**Background**

Grooming salons and small veterinary practices clip, dry and examine dogs and cats. Heavy dogs can't be lifted on to a fixed table, and the coat under the belly is hard to see. They need an electric grooming table with a lit top, raised and lowered by foot while both hands hold the animal. We expect to sell 1,000 a year.

**Goals**

- Clear surface of at least 1,000 x 500 mm, lit from below over at least 900 x 450 mm, with the light switched at the table's edge.
- Surface no higher than 320 mm for boarding and at least 800 mm for work. It stops when the foot lifts and stays put without power.
- Carries a 150 kg animal, centred up to 300 mm lengthwise and 100 mm sideways from the middle, with a margin of 1.5 on yield.
- Surface level within 0.5 degree throughout the lift.
- An overhead hold for neck loops, with places near both ends at least 500 mm apart. Its height adjusts over at least 400 mm. It bears 300 N down or 100 N sideways at one loop.
- Two switched outlets at the edge, for clippers and an 1,800 W dryer.

**Constraints**

- Fed from one earthed 220 V, 10 A wall socket. The double outlet has the standard 146 x 86 mm plate.
- Stands in a bay 1,450 mm long and passes through a 750 mm doorway.
- Two people carry it: 60 kg at most.
- Empty, fully raised and with the overhead hold 600 mm above the surface, it doesn't tip at a 100 N sideways pull there.
- Stands firmly on floors uneven by 8 mm.
- Hair, splashes and daily wet wiping.
- The maker is a metal furniture shop that welds by hand in fixtures and folds sheet up to 1,250 mm long.

**Design reasoning**

## What the dog does to the table

The animal weighs 1,470 N. Top, overhead arm and half the lift add about 350 N, and I keep 40 N for the skirt that the lift still needs, so the drive raises 1,860 N. The hard moment is lift-off from the lowest height, where any flat lift has its worst leverage. The overhead pull sets the stance: a wide base resists tipping, but the doorway limits it.

## Getting from 290 to 920 mm

I aim past both height limits, at 290 and 920 mm.

| Choice | Option | At the brief's limits | Verdict |
|---|---|---|---|
| Lift | One pair of crossed arms | Rises straight | Chosen |
| | Parallel swinging arms, 990 mm | Top shifts 243 mm; needs a bay of about 1,525 mm | Too long |
| | Telescopic column | 258 mm closed, 480 mm travel: three tubes overlap by only 18 mm | Too loose |
| Drive | Push on the outer arms | 8,950 N, 160 mm stroke | Chosen |
| | Horizontal push on the base rollers | 9,460 N, 243 mm stroke; 11,300 N if lowered to 290 mm | Little reserve |
| Light | Edge-lit sheet | Two strips, 5 mm deep | Chosen |
| | Strips behind the surface | 30 mm spare depth means rows about 30 mm apart, so 15 rows | Too many strips |
| Overhead | Two posts and a bar | 90 MPa in the bar | Chosen |
| | One post, 750 mm reach | 300 N x 750 mm / 725 mm³ = 310 MPa | Yields |

The arms measure 990 mm between pivots and cross at their middles, which keeps the top level. They stand 9.4 degrees above horizontal at the bottom and 53 at the top. One end of each pair is pinned; the other rolls 382 mm.

## Thrust at lift-off

The actuator pushes on a beam between the outer arms, 768 mm up from the base pivot. Its lower eye sits only 26 mm above the floor, which steepens the push. At the bottom its lever is 187 mm, against 977 mm of rise per radian of arm swing: 1,860 N x 977 / 187 = 9,720 N. Friction should bring that to about 10,200 N, an estimate still to be tested. I buy a 12,000 N, 24 V unit with a self-locking worm drive; the stroke needed is 229 mm. It only pushes, so the top descends by its own weight and can't be driven down on to anything.

At the bottom the tracks settle on four rest posts, which unload the actuator while the animal boards.

## Rollers that pull upward

The dog presses the top pivot down, and the inner arms turn about their middle. Their lower ends therefore try to rise: with a central load the two base rollers press upward with 930 N. Open rails would let them go, so both levels have channels that enclose the rollers with 0.8 mm of play. The top channels have a gate in the lower flange, beyond the rollers' travel, for assembly.

## Rails and arms at their worst sections

- **Rails, 25 x 45 x 2.5 mm.** With the dog on the centre line, the pair carries, beside the cross tube that takes the thrust, 919 N x 768 mm + 930 N x 702 mm = 1,359 N·m. Each rail has 679 N·m / 3,470 mm³ = 196 MPa. S355 gives a margin of 1.8; S235 would give 1.2.
- **Arms, 25 x 50 x 2 mm.** With the dog at its furthest offset, one inner arm takes about 1,290 N at the top pivot. At the centre hole, 1,290 N x 0.987 x 495 mm / 3,230 mm³ = 195 MPa, again 1.8 in S355.
- **Base shaft, 15.9 mm.** About 4,450 N acts on each side. Taken between the middles of the bearings, 27 mm apart, it gives 303 MPa; the shaft will bear nearer the 0.5 mm gap, which lowers this. C45 would have a margin of only 1.1, so the shaft is quenched and tempered 42CrMo4, which yields at 650 MPa or more: 650 / 303 = 2.1.

## A thin top that glows

Every millimetre of depth raises the boarding height. The stack above the pivot is 61.5 mm: half a track, 20 mm ribs, a 1 mm white aluminium tray, a 5 mm light guide and 8 mm of opal acrylic. Two 15 W strips shine into the guide's long edges. The ribs lie under the tray, so they cast no shadow. The tray is glued to them, so that the light guide lies flat, and the outlet bracket is welded to the rib beside it. Silicone seals the surface to the rim alone, and a knife parts it for service.

## Making 1,000 a year

At this volume, stock tube, laser-cut sheet and simple fixtures suit the shop. Only the overhead connector earns a mould.

| Pieces | Material | Process and what it asks |
|---|---|---|
| Rails, arms, thrust beam, cross tube, post holders | S355 tube | Saw and drill; vents in closed tubes |
| End tubes, rest posts, ribs | S235 tube | Saw; drill where needed |
| Base tracks | S355 channel | Saw |
| Top tracks | S355 sheet, 3 mm | Laser, fold; 1,110 mm fits the press |
| Lugs | S355, 6 mm | Laser; eyes drilled |
| Rim halves | S235 tube | Bend; seams on straights |
| Shelf, switch housing, outlet bracket | S235 sheet | Laser, fold |
| Tray | Aluminium sheet, 1 mm | Laser; coated white before it is glued in |
| Mounting plate | Galvanised sheet | Laser |
| Centre and top shafts | C45, zinc plated | Cut, chamfer, grind, tap |
| Base shaft | 42CrMo4, bought quenched and tempered, zinc plated | Cut, chamfer, grind, tap |
| Actuator pins | 42CrMo4, zinc plated | Turn, with a groove for the clip |
| Bosses, axle tubes, stub axles | S235 | Turn |
| Rollers | Acetal | Turn from rod |
| Posts, bar | Stainless 304 tube | Saw, polish; bar slots milled |
| Connectors | PA6-GF30 | Mould around M8 nuts |
| Work surface | Opal acrylic | Rout |
| Light guide, touch plate | Acrylic | Laser |

Bought parts include the actuator, IP65 control box and foot buttons, 200 W supply, LED driver and strips, outlet, bronze bushes, feet and knobs. Mains reaches the outlet along the arms. The motor's relays have a transistor in their common return, fed only through the foot buttons, so a welded contact can't keep the motor running.

## Putting it together

1. Weld the base, arm pairs and top frame; ream the pivots, weld in the stub axles and powder coat.
2. Fit feet, bushes, buttons and control box.
3. Put the rollers on the arm pairs, nest the pairs in the base, fit the base and centre shafts, and pin the actuator.
4. Glue the tray to the ribs, wire the top, test its light and seal the surface. Lower the top, tilted 3 degrees, with its gates over the rollers. Slide it to its pivot and fit the shaft.
5. Connect and earth the wiring.
6. Run the full travel under load and test earth, insulation and the residual-current device.
7. The user fits posts, connectors, bar and knobs.

## Check against the brief

- **Surface and lit area:** met. The surface is 1,130 x 590 mm; the guide is 1,082 mm long and 508 mm wide between the strips. A touch plate on the front rim switches the light.
- **Heights:** met, 290 and 920 mm. For full lowering the bar must be at least 678 mm above the surface, or its posts reach the floor first and the top stops on them.
- **Stop and hold:** met by momentary buttons and the self-locking drive.
- **150 kg with a margin of 1.5:** missed by the acrylic at the rim, where I estimate 1.2 at most, since the aluminium tray gives more than a steel one. The acrylic needs more thickness or closer support there, still to be worked out and tested. The arms have 1.8 at the furthest offset, the base shaft 2.1, and the rails 1.8 with the dog on the centre line. A dog standing 100 mm to one side loads one rail more; if that rail takes over 60% of the bending, it falls below 1.5. If the rails didn't resist twisting, it would take 50% + 1,470 x 100 / (1,860 x 315) = 75%, a margin of 1.2. How far their twist relieves it has to be worked out, and their wall thickened if the share stays above 60%. The bending of the channels' 3 mm flanges under the rollers must be calculated too; then both are to be tested.
- **Level:** play at the rollers gives 2 mm / 595 mm = 0.19 degree of the 0.5 allowed. The bending of arms and rails under an offset dog adds to this and isn't shown yet; it has to be calculated, then tested.
- **Overhead strength:** bar 90 MPa and posts 102 MPa against about 210. The posts hold by knob friction without a safety bolt; grip and the plastic connectors are to be tested.
- **Loop places:** met, 604 mm apart at the nearest.
- **Overhead adjustment:** missed at low heights. It is 815 mm with the table up, but 212 mm at the bottom; 400 mm is available from a surface height of 478 mm. The posts must telescope above their holders, which also keeps them off the floor and any foot there; their sections have to be worked out.
- **Outlets:** met. 2,200 W less 190 W leaves 2,010 W: 1,800 W for the dryer and 210 W for clippers. The plate is 146 x 86 mm.
- **Bay and doorway:** met, about 1,280 mm over the knobs and 642 mm over the feet.
- **Mass:** met as drawn, with the posts and bar taken off for carrying, but missed once the skirt is on: about 61.0 kg less 3.4 kg is 57.6 kg. A steel tray would add 3 kg and miss by 0.6 kg. Only 2.4 kg remains, and the 40 N kept for the skirt is 4.1 kg, which makes 61.7 kg. The skirt must be lighter or the frames must lose weight; how much, with the other changes, is still to be worked out.
- **Tipping:** met, 598 N x 292 mm / 1,520 mm = 115 N. With the bar at its highest this falls to 96 N.
- **Uneven floor:** met, 10 mm of foot adjustment.
- **Hair and wet wiping:** missed at the outlet, which isn't sealed. It must be a splash-proof one with lids; how these can open under the rim, only 0.5 mm above the outlet, has to be worked out. The mains plug holds a 30 mA residual-current device, which cuts the supply if current leaks to earth. The rest is to be tested.

Crushing hazards remain: the crossing arms and the rest posts have no guards. A folding skirt must close them off; its folded height has to be worked out.

The outlet comes down to 155 mm above the floor. Over the foot switch it would leave a foot only about 70 mm, so the switch sits further left on its rail, 170 mm clear of the outlet and 64 mm clear of the rack. There the rim stops 158 mm above the buttons, and the track 114 mm above the housing behind them.

None of the changes still to be worked out, here and in the list above, is in the model that follows yet, and all of them hold up its release.

design.py (build123d, millimetres) builds the pieces and their assembly, and ends with product, the parts list, where each made piece names the folder of its shop programs. Its other words: bodies: what moves as one, the first standing still; joins: how the copies of a body hold; joints: a tree, each at 0 in the pose drawn; after: joints that move first; holds_by: the pair that keeps a setting, or hand, or load; stops: copies that meet at the end of a range; loops: pins that close a linkage; cables: drawn only; order: each copy with the way it comes from, and how far; show: about six seconds of the product at work; comes_out: pulls right out; along: threaded on before the wire is fixed; carries: the load of its use; yearly: how many are made in a year; spec: the ratings, loads, sizes and flows of such a product; turn: leaves its place by turning. Part 1 of 2:

FILE: design.py
"""Electric scissor-lift grooming table with a lit top and an overhead bar."""
from math import asin, atan2, cos, degrees, hypot, radians, sin, sqrt, tan

from build123d import *


# Tubes and channels: width, height, wall
FRAME, ARM, RIM, RIB = (25, 45, 2), (25, 50, 2), (20, 40, 1.5), (20, 20, 1.2)
RAIL, CROSS, BEAM = (25, 45, 2.5), (60, 30, 3), (30, 50, 3)
POST, HOLDER = (20, 20, 2), (28, 28, 3.5)  # walls; the holder is the next stock size above 26
BASE_TRACK, TOP_TRACK = (25, 45, 3), (25, 55, 3)
CORNER = 1.5  # outer corner radius of a tube, in walls
SHEET, VENT_D, PLUG_T = 2, 6, 3

# Base
BASE_L, BASE_W, BASE_Z = 1120, 630, 67.5
END_X, RAIL_Y, FOOT_Y = (BASE_L - FRAME[0]) / 2, 157.5, 292
RAIL_L, BASE_TOP = BASE_L - 2 * FRAME[0], BASE_Z + FRAME[1] / 2
RAIL_GAP, END_L = 2 * RAIL_Y - RAIL[0], BASE_W - 2 * PLUG_T
REST_Y, REST_Z, BASE_TRACK_L = 145, 201, 485
REST_L = REST_Z - PLUG_T - BASE_TOP
CROSS_X, CROSS_Z = 220, 60
RIVET_NUT_D, FOOT_OUT = 13, 27  # M10 rivet nut, and the travel after which a foot leaves it
SHELF_L, SHELF_W, SHELF_H = 190, 130, 20
SHELF_X, SHELF_Z = CROSS_X + CROSS[0] / 2, CROSS_Z + CROSS[1] / 2
PEDAL_X, PEDAL_W, PEDAL_H, PEDAL_TOP, PEDAL_SLOPE = 30, 168, 40, 68, 45  # clear of the outlet and the rack, which come down to its right
PEDAL_FACE, BUTTON_PITCH, BUTTON_D, BUTTON_HOLE_D, BUTTON_TRAVEL = 54, 90, 24, 24.5, 2

# Scissor: equal arms that cross at their middles
ARM_L, ARM_MITRE, ANGLE = 990, 33, 32.7
ARM_HEEL, ARM_END = 20, 24  # the arms run past their tubes and are drilled, not notched
PIVOT_X, INNER_Y, OUTER_Y = 495, 97.5, 127.5
SPAN, RISE = ARM_L * cos(radians(ANGLE)), ARM_L * sin(radians(ANGLE))
TUBE_D, TUBE_WALL, TUBE_OUT = 25, 3, 2.5
SLIP_D = TUBE_D - 0.2  # tubes and bosses slip into the drilled holes for welding
BUSH_D, BUSH_TIGHT, BUSH_L, BUSH_FLANGE, SEAT_L, BORE, SHAFT_PLAY = 20, 0.04, 23, 2, 25, 16, 0.08  # s7 bush in an H7 seat
SEAT_LEAD, SHAFT_LEAD = 0.5, 1.5  # chamfers
INNER_TUBE_L, OUTER_TUBE_L = (2 * (y + TUBE_OUT) + ARM[0] for y in (INNER_Y, OUTER_Y))
BOSS_D, BOSS_HEAD_D, BOSS_HEAD, BOSS_L, TOP_BOSS_L = SLIP_D, 30, 3, 25, 60
CENTRE_FACE, BASE_FACE, TOP_FACE = OUTER_Y + ARM[0] / 2, RAIL_Y + RAIL[0] / 2, 175  # where the bosses' heads sit
BOLT_D, BOLT_L, TAP_DRILL_D, WASHER_T = 8, 20, 6.8, 2
STUB_PLUG, STUB_COLLAR, STUB_L, JOURNAL_D = 15, 8.5, 26.5, 15.8
ROLLER_W, ROLLER_PLAY, TRACK_PLAY = 16, 0.4, 0.8
ROLLER_HUB = (26, 4)  # stands proud of the stub and takes side thrust on the track's web
BEAM_AT = 768  # along the outer arms
FEED_D, CLIP_DROP, OUTER_CLIPS, INNER_CLIPS, RAIL_CLIPS = 7, 5, (235, 285), (650, 880), (200, 125)  # inside the near outer arm, under the near inner arm, under the near rail

# Actuator
LOW_EYE, HIGH_EYE = (148, 26), (735, 18)  # x, z on the base; along and above the outer arms
EYE_W, EYE_R, LUG_T, LUG_R, LUG_GAP = 20, 13, 6, 16, 21
PIN_D, PIN_PLAY, PIN_HEAD_D, PIN_HEAD, PIN_CLIP_D, PIN_CLIP_T = 12, 0.1, 18, 3, 9, 1.1
LUG_HOLE_D = PIN_D + 0.2  # the lugs are welded on a jig pin
PIN_GRIP = LUG_GAP + 2 * LUG_T + 0.8
PIN_L = PIN_GRIP + 4.5
ROD_D, BARREL_D, BARREL_L, MOTOR_D, MOTOR_L, MOTOR_AT = 25, 38, 362, 56, 130, (-27, 98)
LOWEST, HIGHEST = 290, 920  # heights of the work surface

# Top; heights are above its pivot
TOP_L, TOP_W, TOP_R, SURFACE_T, OVERHANG, SURFACE_EDGE = 1130, 590, 115, 8, 2, 1
SURFACE_PLAY = 1.5  # the warm sheet grows toward the holders
RIM_L, RIM_W, RIM_R = TOP_L - 2 * OVERHANG, TOP_W - 2 * OVERHANG, TOP_R - OVERHANG
WELL_L, WELL_W, WELL_R = RIM_L - 2 * RIM[0], RIM_W - 2 * RIM[0], RIM_R - RIM[0]  # inside the rim
TRAY_T, TRAY_PLAY, GUIDE_T, GUIDE_PLAY = 1, 1, 5, 2
RIB_Z = TOP_TRACK[1] / 2
TRAY_Z = RIB_Z + RIB[1]
GUIDE_Z = TRAY_Z + TRAY_T
DECK_Z = GUIDE_Z + GUIDE_T
RIM_Z, RIM_FOOT = DECK_Z - RIM[1] / 2, DECK_Z - RIM[1]
TOP_TRACK_L, NOTCH_X = 1110, WELL_L / 2 - 1
GATE_X, GATE_L = -20, 52  # the rollers go in by a gate in the lower flange, beyond their travel
RIB_PITCH, RIB_COUNT, WIRE_HOLE_D, RIB_PILOT_D, PILOT_D = 176, 6, 10, 3.2, 3.4
RIB_XS = [(i - (RIB_COUNT - 1) / 2) * RIB_PITCH for i in range(RIB_COUNT)]
STRIP, STRIP_GAP, BAY_L, BAY_Y = (800, 8, 2.5), 0.5, 850, 254  # a strip lies in a bay of each long edge of the light guide
FEED_HOLES = [(-415, side * (WELL_W / 2 - 10)) for side in (-1, 1)]
TOUCH_X, TOUCH_PLATE, TOUCH_HOLE_D, TOUCH_BOARD_D, BOARD_T = -387, (50, 40, 2), 25, 24, 1.6
TOUCH_LEAD_X = -373
OUTLET_X, OUTLET_Y, OUTLET = 357, -243, (146, 42, 86)  # 146 x 86 is the two-gang plate of BS 1363; its sockets are universal
OUTLET_Z, OUTLET_SCREWS = RIM_FOOT - OUTLET[2] / 2 - 0.5, [(-50, -15), (50, -15)]
GLAND_D, SMALL_GLAND_D = 16, 12  # M16 x 1.5 and M12 x 1.5
OUTLET_GLANDS = [(0, GLAND_D), (-30, SMALL_GLAND_D), (30, SMALL_GLAND_D)]  # feed, driver lead, earth
BRACKET_D, BRACKET_H, BRACKET_TIP = -OUTLET_Y - TOP_FACE, TRAY_Z - OUTLET_Z + OUTLET[2] / 2, 14
BRACKET_EARTH, BRACKET_LAND = (OUTLET[0] / 2, -60, -22), 40
RACK_X, RACK_Y, RACK_PLATE, RACK_SCREW_Y = 220, -218, (RIB_PITCH + RIB[0], 80, 1.5), 32
RACK_PLATE_X = (RIB_XS[3] + RIB_XS[4]) / 2  # it spans two ribs
RACK_W, RACK_H, RACK_R, RACK_WIRE, RACK_PITCH, RACK_COUNT = 42, 82, 10, 3, 11, 8
RUNNER = (RACK_COUNT * RACK_PITCH - 5, 10, RACK_PLATE[2])  # spreads a knock over all loops
DRIVER_X, DRIVER_L = (RIB_XS[1] + RIB_XS[2]) / 2, 160
RIB_SCREW_YS = (RACK_Y - RACK_SCREW_Y, RACK_Y + RACK_SCREW_Y)
TRAY_SCREWS = [(x, y) for x in RIB_XS[3:5] for y in RIB_SCREW_YS] + [(x, RIB_SCREW_YS[0]) for x in RIB_XS[1:3]]

# Overhead arm
HOLDER_L, HOLDER_X = 75, (RIM_L + HOLDER[0]) / 2
HOLDER_Z = DECK_Z + SURFACE_T - HOLDER_L / 2
HOLDER_PLAY = (HOLDER[0] - 2 * HOLDER[2] - POST[0]) / 2
POST_X, POST_L, BAR_Z = HOLDER_X - HOLDER_PLAY, 950, 1235
KNOB_D, KNOB_DROP, KNOB_STUD, SMALL_KNOB_D, SMALL_STUD = 52, 19, 30, 38, 16
NUT_D, NUT_L, NUT_AT = 14, 12, 13.5  # a round nut, let into the holder's corner
TEE_L, TEE_W, TEE_STEM, TEE_DROP, TEE_KNOB = 78, 30, 28, 75, 46
TEE_ROOM, TEE_FLOOR, TEE_PLAY, TEE_RIB, TEE_RIB_PITCH = 21.9, TEE_W / 2, 0.15, 2.2, 13
TEE_BOSS_D, TEE_BOSS_Y, DRAFT, CORE_DRAFT = 22, 23.5, 1, 0.5
INSERT_FLATS, INSERT_L, INSERT_Y, INSERT_BORE, STUD_HOLE_D = 13, 6.8, 12.7, 8, 8.6  # an M8 nut, moulded in behind a shoulder
BAR_L = 2 * POST_X + TEE_L - 2 * PLUG_T
SLOT_L, SLOT_W, SLOT_X, SLOT_PITCH, SLOT_COUNT = 18, 9, 302, 28, 4
SLOT_XS = [side * (SLOT_X + i * SLOT_PITCH) for side in (-1, 1) for i in range(SLOT_COUNT)]

# Control box; places are from the middle of its floor
BOX_X, BOX_Y, BOX_L, BOX_W, BOX_H, LID_H, BOX_WALL = 332, 25, 220, 170, 40, 15, 3
LID_SCREWS = [(sx * (BOX_L / 2 - 8), sy * (BOX_W / 2 - 8)) for sx in (-1, 1) for sy in (-1, 1)]
BOX_STUDS, BOX_EARTH = [(x, y) for x in (-62, 52) for y in (-17, 40)], (85, -35)
PLATE, PLATE_R, STANDOFF_D, STANDOFF_L = (200, 152, 1), 20, 4.2, 10  # the mounting plate on the floor
STAND_Z = BOX_WALL + STANDOFF_L
SUPPLY, SUPPLY_Y, SUPPLY_PITCH, SEAL_GROOVE = (170, 55, 26), 45, 182, (1.8, 2)  # behind the main switch, which has the box's depth for its wires
GASKET, GASKET_R, GASKET_X, PAD_D, PAD_H, EARTH_HOLE_D = (180, 110, 1.5), 5, 15, 12, 1, 24  # washers limit the gasket's squeeze
CLINCH_D, CLINCH_L, TAG_T = 4, 15, 0.8
RELAY_AT, RELAY_BOARD, RELAY_HOLES = (-15, -50), (110, 50), (100, 40)
MOTOR_TERMINAL, SUPPLY_TERMINAL, BUTTON_TERMINAL = (-48, 0), (34, 18), (48, 0)  # on the relay board
GLAND_Y, GLAND_Z, SMALL_GLAND_XS, SMALL_GLAND_Z = -55, 16, (-63, -41), 30
FEED_X, FEED_Z = 80, 26  # the feed's gland points into the box, so that the feed has room to turn before the outer arm
FEED_BEND, CORD_BEND, LEAD_BEND = 42, 28, 18  # radii at which the cables turn outside their glands
SWITCH_AT, SWITCH_BODY = (-25, -5), (60, 40)

LOW, HIGH = (Align.CENTER, Align.CENTER, Align.MIN), (Align.CENTER, Align.CENTER, Align.MAX)
SIDES = (-1, 1)


def section(size):
    w, h, wall = size
    with BuildSketch() as sketch:
        RectangleRounded(w, h, CORNER * wall)
        RectangleRounded(w - 2 * wall, h - 2 * wall, (CORNER - 1) * wall, mode=Mode.SUBTRACT)
    return sketch.sketch


def tube(size, start, end, holes=()):
    """Rectangular tube along x. Each hole: place, direction, diameter, depth."""
    with BuildPart() as part:
        with BuildSketch(Plane.YZ.offset(start)):
            add(section(size))
        extrude(amount=end - start)
        for at, along, d, depth in holes:
            with BuildSketch(Plane(at, z_dir=along)):
                Circle(d / 2)
            extrude(amount=depth, both=True, mode=Mode.SUBTRACT)
    return part.part


def across(size, x, d):
    return (x, -size[0] / 2, 0), (0, 1, 0), d, size[0]


def from_below(size, x, d):
    return (x, 0, -size[1] / 2), (0, 0, 1), d, size[2] + 2


def folded(width, depth, wall=SHEET):
    """Section of sheet with both edges bent down; its top lies on the sketch's x axis."""
    with BuildSketch() as sketch:
        with Locations((0, -depth)):
            RectangleRounded(width, 2 * depth, 2 * wall)
            RectangleRounded(width - 2 * wall, 2 * depth - 2 * wall, wall, mode=Mode.SUBTRACT)
        split(bisect_by=Plane.XZ.offset(depth), keep=Keep.BOTTOM)
    return sketch.sketch


def turned(*outline):
    """An outline of (radius, z) revolved about z."""
    with BuildPart() as part:
        with BuildSketch(Plane.XZ):
            Polygon(*outline, align=None)
        revolve(axis=Axis.Z)
    return part.part


def stepped(z, *steps, bore=0):
    """Cylinders of (diameter, length), one on the other from z upward."""
    outline = [(bore / 2, z)]
    for d, length in steps:
        outline += [(d / 2, z), (d / 2, z := z + length)]
    return turned(*outline, (bore / 2, z))


# Base weldment
END_HOLES = [from_below(FRAME, side * FOOT_Y, RIVET_NUT_D) for side in SIDES]
RAIL_HOLES = [across(RAIL, PIVOT_X, TUBE_D), from_below(RAIL, 0, VENT_D)]
CROSS_HOLES = [from_below(CROSS, RAIL_GAP / 2 - 30, VENT_D)]
SHELF_HOLES = [(BOX_X - SHELF_X + x, y) for x, y in [*BOX_STUDS, BOX_EARTH]]


def make_end_tube():
    return tube(FRAME, -END_L / 2, END_L / 2, END_HOLES)


def make_rail():
    return tube(RAIL, -RAIL_L / 2, RAIL_L / 2, RAIL_HOLES)


def make_rest_post():
    return tube(ARM, 0, REST_L)


def make_base_track():
    """Channel along x, its back on z = 0."""
    legs, back, wall = BASE_TRACK
    with BuildPart() as part:
        with BuildSketch(Plane.YZ):
            Rectangle(back, legs, align=(Align.CENTER, Align.MIN))
            with Locations((0, wall)):
                Rectangle(back - 2 * wall, legs, align=(Align.CENTER, Align.MIN), mode=Mode.SUBTRACT)
        extrude(amount=BASE_TRACK_L)
    return part.part


def make_cross_tube():
    return tube(CROSS, -RAIL_GAP / 2, RAIL_GAP / 2, CROSS_HOLES)


def lug(root):
    """A plate from the eye at the origin to the given corners, which lie on a tube."""
    with BuildPart() as part:
        with BuildSketch():
            with BuildLine():
                nose = CenterArc((0, 0), LUG_R, *root[0])
                Polyline(nose @ 1, *root[1:], nose @ 0)
            make_face()
            Circle(LUG_HOLE_D / 2, mode=Mode.SUBTRACT)
        extrude(amount=LUG_T)
    return part.part


def make_base_lug():
    x, z = CROSS_X - CROSS[0] / 2 - LOW_EYE[0], CROSS_Z - CROSS[1] / 2 - LOW_EYE[1]
    heel, top = x + CROSS[0] - 8, z + CROSS[1] - 6
    return lug([(120, 160), (heel, z - 8), (heel, z), (x + 2, z), (x, z + 2), (x, top), (x - 5, top)])


def make_shelf():
    with BuildPart() as part:
        with BuildSketch(Plane.YZ):
            add(folded(SHELF_W, SHELF_H))
        extrude(amount=SHELF_L)
        with Locations(*SHELF_HOLES):
            Hole(CLINCH_D / 2)
    return part.part


def make_box_gasket():
    with BuildPart() as part:
        with BuildSketch():
            with Locations((GASKET_X, 0)):
                RectangleRounded(*GASKET[:2], GASKET_R)
            with Locations(*BOX_STUDS):
                Circle(PAD_D / 2 + 0.5, mode=Mode.SUBTRACT)
            with Locations(BOX_EARTH):
                Circle(EARTH_HOLE_D / 2, mode=Mode.SUBTRACT)
        extrude(amount=GASKET[2])
    return part.part


# The pedal housing's face, from the end of its bend, and the cheeks on which it bears
PEDAL_BEND = PEDAL_TOP - 2 * SHEET * tan(radians(PEDAL_SLOPE / 2))
PEDAL_FACE_W, PEDAL_NECK_W = PEDAL_W - 1, PEDAL_W - 5 * SHEET
PEDAL_PLANE = Pos(0, -PEDAL_BEND, -2 * SHEET) * Rot(PEDAL_SLOPE, 0, 0) * Pos(0, 0, 2 * SHEET)
PEDAL_UNDER = PEDAL_TOP - (SHEET + 0.1) / sin(radians(PEDAL_SLOPE))
PEDAL_CHEEK = [(0, 2 * SHEET), (PEDAL_BEND - SHEET, 2 * SHEET), *[(PEDAL_UNDER + z / tan(radians(PEDAL_SLOPE)), z) for z in (4 * SHEET, PEDAL_H)], (0, PEDAL_H)]
BUTTONS = [Pos(side * BUTTON_PITCH / 2, -PEDAL_FACE / 2) for side in SIDES]


def make_pedal_housing():
    with BuildPart() as part:
        with BuildSketch(Plane.XZ):
            add(folded(PEDAL_W, PEDAL_H))
        extrude(amount=PEDAL_BEND - SHEET)
        with BuildSketch(*[Plane.YZ.offset(side * (PEDAL_W - SHEET) / 2) for side in SIDES]):
            Polygon(*[(-y, -z) for y, z in PEDAL_CHEEK], align=None)
        extrude(amount=SHEET / 2, both=True)
        with Locations((0, -PEDAL_BEND / 2)):
            Box(PEDAL_NECK_W, PEDAL_BEND, SHEET, align=HIGH)
        with BuildSketch(Plane.XZ.offset(PEDAL_BEND)):
            Rectangle(PEDAL_NECK_W, SHEET, align=(Align.CENTER, Align.MAX))
        revolve(axis=Axis((0, -PEDAL_BEND, -2 * SHEET), (1, 0, 0)), revolution_arc=PEDAL_SLOPE)
        with BuildSketch(Plane(PEDAL_PLANE)):
            Rectangle(PEDAL_FACE_W, PEDAL_FACE, align=(Align.CENTER, Align.MAX))
            with Locations(*BUTTONS):
                Circle(BUTTON_HOLE_D / 2, mode=Mode.SUBTRACT)
        extrude(amount=-SHEET)
    return part.part


# Scissor
ARM_HOLES = [across(ARM, x, TUBE_D) for x in (0, ARM_L / 2, ARM_L)]
BEAM_L = 2 * OUTER_Y - ARM[0]
BEAM_HOLES = [from_below(BEAM, BEAM_L / 2 - 30, VENT_D)]


def make_arm():
    with BuildPart() as part:
        add(tube(ARM, -ARM_HEEL, ARM_L + ARM[1], ARM_HOLES))
        mitre = radians(ARM_MITRE)  # clears the ribs
        split(bisect_by=Plane((ARM_L + ARM_END, 0, 0), z_dir=(cos(mitre), 0, sin(mitre))), keep=Keep.BOTTOM)
    return part.part


def axle_tube(length):
    with BuildPart() as part:
        add(stepped(-length / 2, (SLIP_D, length), bore=TUBE_D - 2 * TUBE_WALL))
        with Locations(*[Rot(turn, 0, 0) * Pos(0, 0, length / 2) for turn in (0, 180)]):
            CounterSinkHole(BUSH_D / 2, BUSH_D / 2 + SEAT_LEAD, SEAT_L, 90)
    return part.part


def make_inner_tube():
    return axle_tube(INNER_TUBE_L)


def make_outer_tube():
    return axle_tube(OUTER_TUBE_L)


def make_thrust_beam():
    return tube(BEAM, -BEAM_L / 2, BEAM_L / 2, BEAM_HOLES)


def make_beam_lug():
    x, half = BEAM_AT - BEAM[0] / 2 - HIGH_EYE[0], BEAM[1] / 2 - 5
    return lug([(50, 170), (x, -half - HIGH_EYE[1]), (x, half - HIGH_EYE[1])])


def boss(length):
    return stepped(-length, (BOSS_D, length), (BOSS_HEAD_D, BOSS_HEAD), bore=BORE)


def make_boss():
    return boss(BOSS_L)


def make_top_boss():
    return boss(TOP_BOSS_L)


def shaft(face):
    with BuildPart() as part:
        Cylinder((BORE - SHAFT_PLAY) / 2, 2 * (face + BOSS_HEAD))
        chamfer(part.edges().filter_by(GeomType.CIRCLE), SHAFT_LEAD)
        with Locations(*[Rot(turn, 0, 0) * Pos(0, 0, face + BOSS_HEAD) for turn in (0, 180)]):
            Hole(BOLT_D / 2, BOLT_L + 1)
            Hole(TAP_DRILL_D / 2, BOLT_L + 5)
    return part.part


def make_centre_shaft():
    return shaft(CENTRE_FACE)


def make_base_shaft():
    return shaft(BASE_FACE)


def make_top_shaft():
    return shaft(TOP_FACE)


STUB_STEPS = [(BUSH_D - 0.1, STUB_PLUG), (SLIP_D, STUB_COLLAR), (JOURNAL_D, STUB_L - STUB_COLLAR)]
PIN_STEPS = [(PIN_HEAD_D, PIN_HEAD), (PIN_D - PIN_PLAY, PIN_GRIP), (PIN_CLIP_D, PIN_CLIP_T + 0.05),
             (PIN_D - PIN_PLAY, PIN_L - PIN_GRIP - PIN_CLIP_T - 0.05)]


def make_stub_axle():
    return stepped(-STUB_PLUG, *STUB_STEPS)


def make_clevis_pin():
    return stepped(-PIN_HEAD, *PIN_STEPS)


def roller_d(size):
    return size[1] - 2 * size[2] - TRACK_PLAY


def make_base_roller():
    return stepped(0, (roller_d(BASE_TRACK), ROLLER_W), ROLLER_HUB, bore=BORE)


def make_top_roller():
    return stepped(0, (roller_d(TOP_TRACK), ROLLER_W), ROLLER_HUB, bore=BORE)

# Top
RIM_PATH = (RIM_L - RIM[0]) / 2, (RIM_W - RIM[0]) / 2, RIM_R - RIM[0] / 2  # centre line: half length, half width, radius
RIM_HOLES = [((TOUCH_X, -RIM_W / 2, 0), (0, 1, 0), TOUCH_HOLE_D, 4), ((TOUCH_LEAD_X, -RIM_PATH[1], -RIM[1] / 2), (0, 0, 1), WIRE_HOLE_D, 4)]
RIB_HOLES = [from_below(RIB, y, RIB_PILOT_D) for y in RIB_SCREW_YS]
HOLDER_CORNER = HOLDER[0] / sqrt(2) - CORNER * HOLDER[2] * (sqrt(2) - 1)
HOLDER_HOLES = [((-KNOB_DROP, HOLDER_CORNER / sqrt(2), HOLDER_CORNER / sqrt(2)), (0, -1, -1), NUT_D, 11)]


def rim(holes=()):
    x, y, radius = RIM_PATH
    with BuildPart() as part:
        with BuildLine():
            FilletPolyline((-x, 0), (-x, -y), (x, -y), (x, 0), radius=radius)
        with BuildSketch(Plane.XZ), Locations((-x, 0)):
            add(section(RIM))
        sweep()
        for at, along, d, depth in holes:
            with BuildSketch(Plane(at, z_dir=along)):
                Circle(d / 2)
            extrude(amount=depth, mode=Mode.SUBTRACT)
    return part.part


def make_front_rim():
    return rim(RIM_HOLES)

def make_back_rim():
    return rim()


def make_rib():
    return tube(RIB, -WELL_W / 2, WELL_W / 2, RIB_HOLES)


def well(play):
    return RectangleRounded(WELL_L - 2 * play, WELL_W - 2 * play, WELL_R - play, mode=Mode.PRIVATE)


def make_tray():
    """It drops into the rim, is glued to the ribs, and its white face is the light guide's reflector."""
    with BuildPart() as part:
        with BuildSketch():
            add(well(TRAY_PLAY))
            with Locations(*FEED_HOLES):
                Circle(WIRE_HOLE_D / 2, mode=Mode.SUBTRACT)
        extrude(amount=TRAY_T)
    return part.part


def make_light_guide():
    """Edge-lighting acrylic, whose scattering particles spread the strips' light over the whole top."""
    with BuildPart() as part:
        with BuildSketch():
            add(well(GUIDE_PLAY))
            with Locations(*[(0, side * (BAY_Y + RIM[0])) for side in SIDES]):
                RectangleRounded(BAY_L, 2 * RIM[0], 4, mode=Mode.SUBTRACT)
        extrude(amount=GUIDE_T)
    return part.part


def track_cuts(hand):
    """Notches that let the top track run out under the rim and over the rest posts, the gate, and the hole for the boss."""
    _, back, wall = TOP_TRACK
    with BuildSketch() as sketch:
        with Locations(*[(side * (NOTCH_X + RIM[0]), hand * (RIM_FOOT + back / 2)) for side in SIDES]):
            Rectangle(2 * RIM[0], back)
        with Locations((GATE_X, hand * (2 * wall + 1 - back))):
            Rectangle(GATE_L, back)
        with Locations((PIVOT_X, 0)):
            Circle(TUBE_D / 2)
    return sketch.sketch


def top_track(hand):
    """Its web lies on z = 0, and its upper flange on the side of hand."""
    legs, back, wall = TOP_TRACK
    with BuildPart() as part:
        with BuildSketch(Plane.YZ):
            add(folded(back, legs, wall))
        extrude(amount=TOP_TRACK_L / 2, both=True)
        extrude(track_cuts(hand), legs, both=True, mode=Mode.SUBTRACT)
    return part.part


def make_front_track():
    return top_track(1)


def make_back_track():
    return top_track(-1)


def make_post_holder():
    return tube(HOLDER, -HOLDER_L / 2, HOLDER_L / 2, HOLDER_HOLES)


def make_weld_nut():
    return stepped(0, (NUT_D, NUT_L), bore=10)


BRACKET_CHEEK = [(0, 2 * SHEET), (0, BRACKET_D), (BRACKET_LAND, BRACKET_D), (BRACKET_H, BRACKET_TIP), (BRACKET_H, 2 * SHEET)]
BRACKET_HOLES = [((x, OUTLET_Z - TRAY_Z + z), d) for (x, z), d in [*[(at, 4.5) for at in OUTLET_SCREWS], *[((x, 0), d + 1) for x, d in OUTLET_GLANDS]]]


def make_outlet_bracket():
    """Its face lies on z = 0 and hangs from y = 0; the cheeks point to -z."""
    with BuildPart() as part:
        with BuildSketch(Plane.XZ):
            add(folded(OUTLET[0], 2 * SHEET + 1))
        extrude(amount=BRACKET_H)
        with BuildSketch(*[Plane.YZ.offset(side * (OUTLET[0] - SHEET) / 2) for side in SIDES]):
            Polygon(*[(-y, -z) for y, z in BRACKET_CHEEK], align=None)
        extrude(amount=SHEET / 2, both=True)
        for at, d in BRACKET_HOLES:
            with Locations(at):
                Hole(d / 2)
        with Locations(Pos(BRACKET_EARTH) * Rot(0, 90, 0)):
            Hole(CLINCH_D / 2, SHEET)
    return part.part


def make_work_surface():
    with BuildPart() as part:
        with BuildSketch():
            RectangleRounded(TOP_L, TOP_W, TOP_R)
            with Locations(*[(side * (HOLDER_X - SURFACE_PLAY), 0) for side in SIDES]):
                RectangleRounded(HOLDER[0], HOLDER[1] + 8, 4, mode=Mode.SUBTRACT)
        extrude(amount=SURFACE_T)
        chamfer(part.edges().group_by(Axis.Z)[-1], SURFACE_EDGE)
    return part.part


def make_touch_plate():
    with BuildPart() as part:
        with BuildSketch():
            RectangleRounded(*TOUCH_PLATE[:2], 2)
        extrude(amount=TOUCH_PLATE[2])
    return part.part


def make_touch_board():
    return stepped(0, (TOUCH_BOARD_D, BOARD_T))


def make_relay_board():
    with BuildPart() as part:
        Box(*RELAY_BOARD, BOARD_T, align=LOW)
        with GridLocations(*RELAY_HOLES, 2, 2):
            Hole(3.2 / 2)
    return part.part


def make_rack_plate():
    with BuildPart() as part:
        with BuildSketch():
            RectangleRounded(*RACK_PLATE[:2], 5)
            with GridLocations(RIB_PITCH, 2 * RACK_SCREW_Y, 2, 2):
                Circle(4.5 / 2, mode=Mode.SUBTRACT)
        extrude(amount=RACK_PLATE[2])
    return part.part


def make_rack_loop():
    half = RACK_W / 2
    with BuildPart() as part:
        with BuildLine(Plane.YZ):
            FilletPolyline((-half, 0), (-half, -RACK_H), (half, -RACK_H), (half, 0), radius=RACK_R)
        with BuildSketch(), Locations((0, -half)):
            Circle(RACK_WIRE / 2)
        sweep()
    return part.part


def make_rack_runner():
    with BuildPart() as part:
        with BuildSketch():
            RectangleRounded(*RUNNER[:2], 2)
        extrude(amount=RUNNER[2])
    return part.part


# Overhead arm
def make_post():
    return tube(POST, 0, POST_L)


def make_crossbar():
    with BuildPart() as part:
        add(tube(POST, -BAR_L / 2, BAR_L / 2))
        with BuildSketch(), Locations(*[(x, 0) for x in SLOT_XS]):
            SlotOverall(SLOT_L, SLOT_W)
        extrude(amount=POST[1], both=True, mode=Mode.SUBTRACT)
    return part.part


TEE_SOCKETS = [Plane.YZ, Plane.YZ.reverse(), Plane.XY.reverse().offset(TEE_FLOOR)]
TEE_STUDS = [(0, 0), (0, -TEE_KNOB)]
TEE_INSERTS = [Pos(x, INSERT_Y, z) * Rot(-90, 0, 0) for x, z in TEE_STUDS]


def socket(plane, depth):
    """The room for a tube, which two ribs on each wall guide; the knob's stud clamps it against the far pair."""
    with BuildPart() as part:
        with BuildSketch(plane):
            RectangleRounded(TEE_ROOM, TEE_ROOM, 1.5)
            with PolarLocations(POST[0] / 2 + TEE_PLAY + TEE_RIB / 2, 4), GridLocations(0, TEE_RIB_PITCH, 1, 2):
                Rectangle(TEE_RIB, TEE_RIB, mode=Mode.SUBTRACT)
        extrude(amount=depth, taper=-CORE_DRAFT)
    return part.part


def drafted_block(length, width, height):
    with BuildPart() as part:
        with BuildSketch(Plane.XZ):
            RectangleRounded(length, height, 2)
        extrude(amount=width / 2, both=True, taper=DRAFT)
        fillet([e for side in (0, -1) for e in part.faces().sort_by(Axis.Y)[side].edges()], 1.5)
    return part.part


def make_connector():
    with BuildPart() as part:
        add(drafted_block(TEE_L, TEE_W, TEE_W))
        with Locations((0, 0, -TEE_DROP / 2)):
            add(drafted_block(TEE_STEM, TEE_STEM, TEE_DROP))
        with BuildSketch(Plane.XZ), Locations(*TEE_STUDS):
            Circle(TEE_BOSS_D / 2)
        extrude(amount=-TEE_BOSS_Y, taper=DRAFT)
        with BuildSketch(Plane.XZ), Locations(*TEE_STUDS):
            Circle(INSERT_BORE / 2)
        extrude(amount=-INSERT_Y, mode=Mode.SUBTRACT)
        with BuildSketch(Plane.XZ.offset(-INSERT_Y)), Locations(*TEE_STUDS):
            Circle(STUD_HOLE_D / 2)
        extrude(amount=-TEE_BOSS_Y, taper=-CORE_DRAFT, mode=Mode.SUBTRACT)
        with BuildSketch(*TEE_INSERTS):
            RegularPolygon(INSERT_FLATS / 2, 6, major_radius=False)
        extrude(amount=INSERT_L, mode=Mode.SUBTRACT)
        add([socket(plane, TEE_DROP) for plane in TEE_SOCKETS], mode=Mode.SUBTRACT)
    return part.part


# Bought parts
def hexagon(flats, height, bore=0, shank=(0, 0)):
    with BuildPart() as part:
        with BuildSketch():
            RegularPolygon(flats / 2, 6, major_radius=False)
        extrude(amount=height)
        if bore:
            Hole(bore / 2)
        else:
            Cylinder(shank[0] / 2, shank[1], align=HIGH)
    return part.part


def make_insert():
    return hexagon(INSERT_FLATS, INSERT_L, INSERT_BORE)


def make_stud_nut():
    with BuildPart() as part:
        add(hexagon(7, 3.2, CLINCH_D))
        add(stepped(3.2, (6.6, 1.8), bore=CLINCH_D))
    return part.part


def gland(thread_d, body_d, length):
    return stepped(-8, (thread_d, 8), (body_d, 3.5), (thread_d, 2), (body_d, length - 10.5), (body_d - 4, 5), bore=thread_d / 2)


def make_cable_clip():
    """A foot on z = 0 with a ring below it for a cable along x."""
    with BuildPart() as part:
        Box(20, 12, CLIP_DROP - FEED_D / 2, align=HIGH)
        with BuildSketch(Plane.YZ), Locations((0, -CLIP_DROP)):
            Circle(FEED_D / 2 + 1.2)
            Circle(FEED_D / 2, mode=Mode.SUBTRACT)
        extrude(amount=4, both=True)
    return part.part


def pan_screw(d, length, head, height):
    with BuildPart() as part:
        add(stepped(-length, (d, length), (head, height)))
        fillet(part.edges().sort_by(Axis.Z)[-1], height / 2)
        with Locations((0, 0, height)), PolarLocations(0, 2, angular_range=180):
            Box(head / 2, 0.8, height / 2, align=HIGH, mode=Mode.SUBTRACT)
    return part.part


def e_clip(groove, outside, thickness):
    with BuildPart() as part:
        add(stepped(0, (outside, thickness), bore=groove))
        Box(outside, 0.85 * groove, thickness, align=(Align.MIN, Align.CENTER, Align.MIN), mode=Mode.SUBTRACT)
    return part.part


def plug(size, depth=10):
    w, h, wall = size
    with BuildPart() as part:
        with BuildSketch():
            RectangleRounded(w, h, CORNER * wall)
        extrude(amount=PLUG_T)
        fillet(part.edges().group_by(Axis.Z)[-1], 1)
        with BuildSketch():
            RectangleRounded(w - 2 * wall, h - 2 * wall, (CORNER - 1) * wall)
            Rectangle(w - 2 * wall - 4, h - 2 * wall - 4, mode=Mode.SUBTRACT)
        extrude(amount=-depth)
    return part.part


def grommet(wall):
    return stepped(-wall - 1, (WIRE_HOLE_D + 1.5, 1), (WIRE_HOLE_D, wall), (WIRE_HOLE_D + 3, 2), bore=6)


def make_strain_relief():
    return turned((3, -RIM[2] - 2), (6, -RIM[2] - 2), (6, -RIM[2]), (5, -RIM[2]), (5, 0), (7, 0), (7, 5), (4.5, 10), (3, 10))


def make_foot_pad():
    with BuildPart() as part:
        add(turned((0, 0), (29, 0), (29, 9), (25, 12), (21, 26), (0, 26)))
        fillet(part.edges().filter_by(GeomType.CIRCLE).group_by(Axis.Z)[1:4:2][0], 3)
    return part.part


def make_foot_stem():
    with BuildPart() as part:
        add(stepped(26, (30, 2), (10, 42)))
        with Locations((0, 0, 28)):
            add(hexagon(17, 5, 10))
    return part.part


def make_bolt_cap():
    with BuildPart() as part:
        add(stepped(0, (27, 3), (21, 10)))
        fillet(part.edges().sort_by(Axis.Z)[-1], 6)
        with BuildSketch():
            RegularPolygon(12.92 / 2, 6, major_radius=False)
        extrude(amount=5.5, mode=Mode.SUBTRACT)
    return part.part


def star_knob(d, lobes, thread, stud):
    """The stud's tip is at the origin."""
    with BuildPart() as part:
        with BuildSketch(Plane.XY.offset(stud + 0.15 * d)) as star:
            Circle(d / 2)
            with PolarLocations(0.54 * d, lobes):
                Circle(0.8 * d / lobes, mode=Mode.SUBTRACT)
            fillet(star.vertices(), 0.4 * d / lobes)
        extrude(amount=0.28 * d)
        fillet(part.edges().group_by(Axis.Z)[-1], 0.3 * d / lobes)
        add(stepped(0, (thread, stud), (2 * thread, 0.15 * d)))
    return part.part


def make_button_body():
    with BuildPart() as part:
        add(stepped(-20, (BUTTON_D, 20), (42, 5)))
        fillet(part.edges().sort_by(Axis.Z)[-1], 1.5)
        add(stepped(-8, (12.4, 9), (35.4, 4)), mode=Mode.SUBTRACT)
    return part.part


def make_button_cap():
    with BuildPart() as part:
        add(stepped(-8 + BUTTON_TRAVEL, (12, 9), (35, 7)))
        fillet(part.edges().sort_by(Axis.Z)[-1], 4)
    return part.part


def eye_at(angle):
    """The rod's eye, x and z, with the arms at this angle."""
    (along, above), a = HIGH_EYE, radians(angle)
    return PIVOT_X - along * cos(a) + above * sin(a), BASE_Z + along * sin(a) + above * cos(a)


def reach(angle):
    x, z = eye_at(angle)
    return hypot(x - LOW_EYE[0], z - LOW_EYE[1])


def arm_angle(height):
    return degrees(asin((height - BASE_Z - DECK_Z - SURFACE_T) / ARM_L))


def stroke(height):
    """The rod's travel that brings the work surface to this height."""
    return reach(arm_angle(height)) - reach(ANGLE)


ROD_L = 340


def make_actuator():
    with BuildPart() as part:
        with BuildSketch(Plane.XZ):
            with Locations((0, 20)):
                SlotCenterToCenter(40, 2 * EYE_R, rotation=90)
            Circle(PIN_D / 2, mode=Mode.SUBTRACT)
        extrude(amount=EYE_W / 2, both=True)
        with BuildSketch(Plane.XZ) as case:
            Polygon((-22, 38), (26, 38), (26, 128), (-48, 128), (-48, 78), align=None)
            fillet(case.vertices(), 8)
        extrude(amount=27, both=True)
        with BuildSketch(Plane.XZ), Locations(MOTOR_AT):
            Circle(MOTOR_D / 2)
        extrude(amount=MOTOR_L)
        fillet(part.edges().group_by(Axis.Y)[0], 4)
        with BuildSketch(Plane.XZ.offset(MOTOR_L)):
            with Locations(MOTOR_AT):
                Circle(8)
                with PolarLocations(19, 2, 70):
                    Circle(3)
        extrude(amount=2)
        with Locations((MOTOR_AT[0] - MOTOR_D / 2, -MOTOR_L + 45, MOTOR_AT[1])):
            Box(6, 14, 24)  # the motor's brush cover
        with Locations(*[Pos(x, 27, z) * Rot(-90, 0, 0) for x, z in ((-14, 52), (16, 52), (16, 118), (-38, 118))]):
            Cylinder(3.5, 2, align=LOW)  # screws of the gear case
        add(stepped(128, (48, 26)))
        with Locations((-26, 0, 140)):
            Box(14, 34, 30)
        with Locations(Pos(-33, 0, 140) * Rot(0, -90, 0)), GridLocations(17, 21, 2, 2):
            Cylinder(3.5, 2, align=LOW)  # screws of the barrel's clamp
        with BuildSketch(Plane.XY.offset(128)):
            Circle(BARREL_D / 2)
            with Locations((-18, 0)):
                RectangleRounded(22, 20, 4)  # the limit switches' duct
        extrude(amount=BARREL_L - 128)
        with Locations((0, 0, BARREL_L)):
            Hole(ROD_D / 2 + 0.1, BARREL_L - reach(ANGLE) - stroke(LOWEST) + ROD_L)
    return part.part


def make_actuator_rod():
    with BuildPart() as part:
        add(stepped(-ROD_L, (ROD_D, ROD_L - 25)))
        with BuildSketch(Plane.XZ):
            with Locations((0, -12)):
                SlotCenterToCenter(24, 2 * EYE_R, rotation=90)
            Circle(PIN_D / 2, mode=Mode.SUBTRACT)
        extrude(amount=EYE_W / 2, both=True)
    return part.part


def shell(height):
    """Half of the control box, open at the top, with its screw posts."""
    with BuildPart() as part:
        with BuildSketch():
            RectangleRounded(BOX_L, BOX_W, 6)
        extrude(amount=height)
        with BuildSketch(Plane.XY.offset(BOX_WALL)):
            Rectangle(BOX_L - 2 * BOX_WALL, BOX_W - 2 * BOX_WALL)
            with Locations(*LID_SCREWS):
                RectangleRounded(13, 13, 3, mode=Mode.SUBTRACT)
        extrude(amount=height, mode=Mode.SUBTRACT)
    return part.part


SUPPLY_SCREWS = [(side * SUPPLY_PITCH / 2, SUPPLY_Y) for side in SIDES]
RELAY_SCREWS = [(RELAY_AT[0] + sx * RELAY_HOLES[0] / 2, RELAY_AT[1] + sy * RELAY_HOLES[1] / 2) for sx in SIDES for sy in SIDES]
GLANDS = [Pos(-BOX_L / 2, GLAND_Y, GLAND_Z) * Rot(0, -90, 0), Pos(FEED_X, BOX_WALL - BOX_W / 2, FEED_Z) * Rot(-90, 0, 0)]
SMALL_GLANDS = [Pos(x, -BOX_W / 2, SMALL_GLAND_Z) * Rot(90, 0, 0) for x in SMALL_GLAND_XS]


def seal(width):
    """A ring on the middle of the control box's wall, which passes inside the screws."""
    with BuildSketch() as sketch:
        Rectangle(BOX_L - BOX_WALL, BOX_W - BOX_WALL)
        with GridLocations(BOX_L, BOX_W, 2, 2):
            Rectangle(25, 25, mode=Mode.SUBTRACT)
        middle = fillet(sketch.vertices(), 2)
        offset(middle, width / 2)
        offset(middle, -width / 2, mode=Mode.SUBTRACT)
    return sketch.sketch


def make_lid_seal():
    with BuildPart() as part:
        with BuildSketch(Plane.XY.offset(BOX_H - SEAL_GROOVE[1])):
            add(seal(1.2))
        extrude(amount=1.25 * SEAL_GROOVE[1])
    return part.part


def make_control_box():
    with BuildPart() as part:
        add(shell(BOX_H))
        with BuildSketch(Plane.XY.offset(BOX_H)):
            add(seal(SEAL_GROOVE[0]))
        extrude(amount=-SEAL_GROOVE[1], mode=Mode.SUBTRACT)
        with Locations(*[(x, y, BOX_H) for x, y in LID_SCREWS]):
            Hole(PILOT_D / 2, 16)
        with Locations(*BOX_STUDS):
            Hole(4.5 / 2, BOX_WALL)
        with Locations(BOX_EARTH):
            Hole(EARTH_HOLE_D / 2, BOX_WALL)
        with Locations(*GLANDS):
            Hole(GLAND_D / 2, BOX_WALL)
        with Locations(*SMALL_GLANDS):
            Hole(SMALL_GLAND_D / 2, BOX_WALL)
    return part.part


def make_mounting_plate():
    with BuildPart() as part:
        with BuildSketch():
            RectangleRounded(*PLATE[:2], PLATE_R)
            for places, d in ((SUPPLY_SCREWS + RELAY_SCREWS, STANDOFF_D), (BOX_STUDS, 4.5), ([BOX_EARTH], EARTH_HOLE_D)):
                with Locations(*places):
                    Circle(d / 2, mode=Mode.SUBTRACT)
        extrude(amount=PLATE[2])
    return part.part


def make_box_lid():
    with BuildPart() as part:
        add(shell(LID_H).rotate(Axis.X, 180))
        fillet(part.edges().group_by(Axis.Z)[-1], 2)
        with Locations(*LID_SCREWS):
            CounterBoreHole(4.5 / 2, 4.5, LID_H - 4)
        with Locations(SWITCH_AT):
            Box(SWITCH_BODY[0] + 0.4, SWITCH_BODY[1] + 0.4, 2 * BOX_WALL, mode=Mode.SUBTRACT)
    return part.part


def make_main_switch():
    with BuildPart() as part:
        with BuildSketch():
            RectangleRounded(86, 86, 10)
        extrude(amount=9)
        with BuildSketch():
            RectangleRounded(79, 79, 7.5)
            RectangleRounded(70, 70, 3, mode=Mode.SUBTRACT)
        extrude(amount=1.5, mode=Mode.SUBTRACT)
        Box(*SWITCH_BODY, 12, align=HIGH)
        with Locations((0, 0, -BOX_WALL)):
            Box(20, SWITCH_BODY[1] + 1.4, 2, align=HIGH)  # barbs
        with Locations((0, 0, 9)):
            Box(22, 30, 5, align=LOW)
    return part.part


def make_switch_seal():
    with BuildPart() as part:
        with BuildSketch(Plane.XY.offset(1.5)):
            RectangleRounded(78, 78, 7)
            RectangleRounded(72, 72, 4, mode=Mode.SUBTRACT)
        extrude(amount=-1.9)
    return part.part


def make_switch_cover():
    with BuildPart() as part:
        with BuildSketch(Plane.XY.offset(9)):
            RectangleRounded(80, 80, 10)
        extrude(amount=14)
        fillet(part.edges().group_by(Axis.Z)[-1], 6)
        with Locations((0, 0, 9)):
            Box(60, 60, 10, align=LOW, mode=Mode.SUBTRACT)
        with Locations((-43, 0, 15)):
            Box(8, 22, 12)
        with Locations((42, 0, 19)):
            Cylinder(5, 56, rotation=(90, 0, 0))
    return part.part


def cased(length, width, height, pitch, hole):
    """A power unit with an ear at each end."""
    with BuildPart() as part:
        Box(length, width, height, align=LOW)
        fillet(part.edges().group_by(Axis.Z)[-1], 2)
        Box(pitch + 12, min(width, 30), 1.5, align=LOW)
        with GridLocations(pitch, 0, 2, 1):
            Hole(hole / 2)
    return part.part

def make_outlet():
    """Its back lies on z = 0."""
    w, depth, h = OUTLET
    with BuildPart() as part:
        Box(w, h, depth, align=LOW)
        fillet(part.edges().group_by(Axis.Z)[-1], 2)
        with BuildSketch(Plane.XY.offset(depth)):
            with GridLocations(88, 0, 2, 1):
                with Locations((-9.5, 16), (9.5, 16)):
                    SlotOverall(9, 6, rotation=90)
                with Locations((0, -7)):
                    SlotOverall(20, 6, rotation=90)
                with Locations((-10, -24), (10, -24)):
                    SlotOverall(11, 7)
            with Locations((-5, -17), (5, -17)):
                Rectangle(5.5, 13)  # USB-A
        extrude(amount=-12, mode=Mode.SUBTRACT)
        with BuildSketch(Plane.XY.offset(depth)), GridLocations(22, 0, 2, 1):
            with Locations((0, 19)):
                RectangleRounded(14, 20, 2)
            with Locations((0, 2)):
                SlotOverall(10, 3.5)
        extrude(amount=2)
        with Locations(*OUTLET_SCREWS):
            Hole(PILOT_D / 2, 14)
        for x, d in OUTLET_GLANDS:
            with Locations((x, 0)):
                Hole(d / 2, 8)
    return part.part


def make_led_strip():
    with BuildPart() as part:
        Box(*STRIP, align=LOW)
    return part.part


def make_earth_lug():
    with BuildPart() as part:
        add(stepped(0, (8, TAG_T), bore=4.3))
        with Locations((0, 6.5)):
            Box(4, 7, TAG_T, align=LOW)
    return part.part

def make_mains_plug():
    with BuildPart() as part:
        with Locations((-22, 0)):
            Box(78, 48, 34, align=LOW)  # it holds the residual-current device
        fillet(part.edges(), 5)
        with Locations((26, -7, 14), (26, 7, 14), (26, 0, 22)):
            Box(20, 1.6, 6)
    return part.part


# Places of the moving frames
OUTER = Pos(PIVOT_X, 0, BASE_Z) * Rot(0, 0, 180) * Rot(0, -ANGLE, 0)
INNER = Pos(PIVOT_X - SPAN, 0, BASE_Z) * Rot(0, -ANGLE, 0)
TOP = Pos(0, 0, BASE_Z + RISE)
BASE_PIVOT, TOP_PIVOT, CENTRE = Pos(PIVOT_X, 0, BASE_Z), TOP * Pos(PIVOT_X, 0), Pos(PIVOT_X - SPAN / 2, 0, BASE_Z + RISE / 2)
BASE_AXLE, TOP_AXLE = Pos(PIVOT_X - SPAN, 0, BASE_Z), TOP * Pos(PIVOT_X - SPAN, 0)
EYES = [Pos(x, 0, z) for x, z in (LOW_EYE, eye_at(ANGLE))]
LEAN = Rot(0, degrees(atan2(eye_at(ANGLE)[0] - LOW_EYE[0], eye_at(ANGLE)[1] - LOW_EYE[1])), 0)
SHELF = Pos(BOX_X, BOX_Y, SHELF_Z)
BOX = SHELF * Pos(0, 0, PAD_H)
LID = BOX * Pos(0, 0, BOX_H + LID_H)
PEDAL = Pos(PEDAL_X, -BASE_FACE, BASE_TOP - 3)
BUTTON_AT = [PEDAL * PEDAL_PLANE * at for at in BUTTONS]
BRACKET = TOP * Pos(OUTLET_X, OUTLET_Y, TRAY_Z) * Rot(90, 0, 0)
OUTLET_AT = TOP * Pos(OUTLET_X, OUTLET_Y, OUTLET_Z) * Rot(90, 0, 0)
RACK = TOP * Pos(RACK_X, RACK_Y, RIB_Z - RACK_PLATE[2])
TOUCH = TOP * Pos(TOUCH_X, -RIM_W / 2, RIM_Z) * Rot(90, 0, 0)
ALONG_Y, UPRIGHT, FLIP = Rot(0, 0, 90), Rot(0, -90, 0), Rot(180, 0, 0)
RELIEF, FEEDS = TOP * Pos(0, 0, RIM_Z) * Pos(RIM_HOLES[1][0]) * FLIP, [TOP * Pos(*at, GUIDE_Z) for at in FEED_HOLES]
STRIP_AT = [TOP * Pos(0, side * (BAY_Y + STRIP_GAP + STRIP[1] / 2), GUIDE_Z) for side in SIDES]
HOLDERS = [TOP * Rot(0, 0, turn) * Pos(-HOLDER_X, -HOLDER_PLAY, HOLDER_Z) for turn in (0, 180)]
KNOB_AXES = [at * Pos(0, 0, -KNOB_DROP) * Rot(0, 0, 225) * Rot(0, 90, 0) for at in HOLDERS]
POST_CORNER = POST[0] / sqrt(2) - CORNER * POST[2] * (sqrt(2) - 1) - HOLDER_PLAY * sqrt(2)
TEES = [Pos(side * POST_X, TEE_PLAY, BAR_Z) for side in SIDES]
STUDS = [at * Pos(x, 0, z) * Rot(-90, 0, 0) for at in TEES for x, z in TEE_STUDS]
EARTHS = [SHELF * Pos(*BOX_EARTH), BRACKET * Pos(BRACKET_EARTH) * Rot(0, 90, 0)]
OUTLET_ENTRIES = [OUTLET_AT * Pos(x, 0, -SHEET) * FLIP for x, _ in OUTLET_GLANDS]
CLIPS = [*[OUTER * Pos(x, OUTER_Y - ARM[0] / 2, -10) * Rot(-90, 0, 0) for x in OUTER_CLIPS], *[INNER * Pos(x, -INNER_Y, -ARM[1] / 2) for x in INNER_CLIPS],
         *[Pos(x, -RAIL_Y, BASE_TOP - RAIL[1]) for x in RAIL_CLIPS]]
PLUG_AT = Pos(-186, 320) * Rot(0, 0, 10)
PIVOTS = [(BASE_PIVOT, BASE_FACE), (CENTRE, CENTRE_FACE), (TOP_PIVOT, TOP_FACE)]
AXLES = [(BASE_AXLE, INNER_TUBE_L / 2), (TOP_AXLE, OUTER_TUBE_L / 2)]
FEET = [(sx * END_X, sy * FOOT_Y) for sx in SIDES for sy in SIDES]
RESTS = [(sx * END_X, sy * REST_Y) for sx in SIDES for sy in SIDES]


def pair(at, y):
    """Near and far place, z pointing outward."""
    return [at * Pos(0, side * y, 0) * Rot(-90 * side, 0, 0) for side in SIDES]


def copies(piece, *places):
    return [place * piece for place in places]


if __name__ == "__main__":
    tapper = pan_screw(4.2, 13, 8, 3.5)
    assembly = Compound(children=[
        *copies(make_end_tube(), *[Pos(side * END_X, 0, BASE_Z) * ALONG_Y for side in SIDES]),  # End tube
        *copies(make_rail(), *[Pos(0, side * RAIL_Y, BASE_Z) for side in SIDES]),  # Rail
        *copies(make_base_track(), *[at * FLIP for at in pair(Pos(-RAIL_L / 2, 0, BASE_Z), RAIL_GAP / 2)]),  # Base track
        *copies(make_rest_post(), *[Pos(x, y, BASE_TOP) * ALONG_Y * UPRIGHT for x, y in RESTS]),  # Rest post
        Pos(CROSS_X, 0, CROSS_Z) * ALONG_Y * make_cross_tube(),  # Cross tube-1
        *copies(make_base_lug(), *[EYES[0] * Pos(0, y, 0) * Rot(90, 0, 0) for y in (-LUG_GAP / 2, LUG_GAP / 2 + LUG_T)]),  # Base lug
        Pos(SHELF_X, BOX_Y, SHELF_Z) * make_shelf(),  # Shelf-1
        PEDAL * make_pedal_housing(),  # Pedal housing-1
        *copies(make_boss(), *pair(*PIVOTS[0]), *pair(*PIVOTS[1])),  # Boss
        *copies(stepped(-1.5, (19, 1.5), (RIVET_NUT_D, 18), bore=10), *[Pos(x, y, BASE_TOP - FRAME[1]) for x, y in FEET]),  # Rivet nut
        *copies(make_foot_pad(), *[Pos(*at) for at in FEET]),  # Foot pad
        *copies(make_foot_stem(), *[Pos(*at) for at in FEET]),  # Foot stem
        *copies(hexagon(16, 5, 10), *[Pos(x, y, BASE_TOP - FRAME[1] - 1.5 - 5) for x, y in FEET]),  # Lock nut
        *copies(plug(FRAME), *[at for side in SIDES for at in pair(Pos(side * END_X, 0, BASE_Z), END_L / 2)]),  # End plug
        *copies(plug(ARM), *[Pos(x, y, REST_Z - PLUG_T) for x, y in RESTS]),  # Rest plug
        *copies(make_button_body(), *BUTTON_AT),  # Button body
        *copies(make_button_cap(), *BUTTON_AT),  # Button cap
        *copies(hexagon(30, 5, BUTTON_D), *[at * Pos(0, 0, -SHEET - 5) for at in BUTTON_AT]),  # Button nut
        *copies(make_arm(), *[OUTER * Pos(0, -side * OUTER_Y) for side in SIDES], *[INNER * Pos(0, side * INNER_Y) for side in SIDES]),  # Arm
        *copies(make_outer_tube(), *[at * Rot(90, 0, 0) for at in (BASE_PIVOT, TOP_AXLE)]),  # Outer tube
        *copies(make_inner_tube(), *[at * Rot(90, 0, 0) for at in (BASE_AXLE, CENTRE, TOP_PIVOT)]),  # Inner tube
        OUTER * Pos(BEAM_AT, 0) * ALONG_Y * make_thrust_beam(),  # Thrust beam-1
        *copies(make_beam_lug(), *[OUTER * Pos(HIGH_EYE[0], y, HIGH_EYE[1]) * Rot(90, 0, 0) for y in (LUG_GAP / 2 + LUG_T, -LUG_GAP / 2)]),  # Beam lug
        *copies(make_stub_axle(), *[at for axle in AXLES for at in pair(*axle)]),  # Stub axle
        *copies(make_base_roller(), *pair(BASE_AXLE, INNER_TUBE_L / 2 + STUB_COLLAR + ROLLER_PLAY / 2)),  # Base roller
        *copies(make_top_roller(), *pair(TOP_AXLE, OUTER_TUBE_L / 2 + STUB_COLLAR + ROLLER_PLAY / 2)),  # Top roller
        *copies(stepped(-BUSH_L, (BUSH_D + BUSH_TIGHT, BUSH_L), (24, BUSH_FLANGE), bore=BORE), *pair(BASE_PIVOT, OUTER_TUBE_L / 2), *pair(CENTRE, INNER_TUBE_L / 2), *pair(TOP_PIVOT, INNER_TUBE_L / 2)),  # Bush
        BASE_PIVOT * Rot(90, 0, 0) * make_base_shaft(),  # Base shaft-1
        CENTRE * Rot(90, 0, 0) * make_centre_shaft(),  # Centre shaft-1
        TOP_PIVOT * Rot(90, 0, 0) * make_top_shaft(),  # Top shaft-1
        *copies(stepped(0, (24, WASHER_T), bore=8.4), *[at for pivot, y in PIVOTS for at in pair(pivot, y + BOSS_HEAD)]),  # Washer
        *copies(hexagon(13, 5.3, shank=(BOLT_D, BOLT_L)), *[at for pivot, y in PIVOTS for at in pair(pivot, y + BOSS_HEAD + WASHER_T)]),  # Bolt
        *copies(make_bolt_cap(), *[at for pivot, y in PIVOTS for at in pair(pivot, y + BOSS_HEAD + WASHER_T)]),  # Bolt cap
        EYES[0] * LEAN * make_actuator(),  # Actuator-1
        EYES[1] * LEAN * make_actuator_rod(),  # Actuator rod-1
        *copies(make_clevis_pin(), *[pair(at, -LUG_GAP / 2 - LUG_T)[0] for at in EYES]),  # Clevis pin
        *copies(e_clip(PIN_CLIP_D, 18.5, PIN_CLIP_T), *[pair(at, PIN_GRIP - LUG_GAP / 2 - LUG_T)[0] for at in EYES]),  # Pin clip
        SHELF * make_box_gasket(),  # Box gasket-1
        BOX * make_control_box(),  # Control box-1
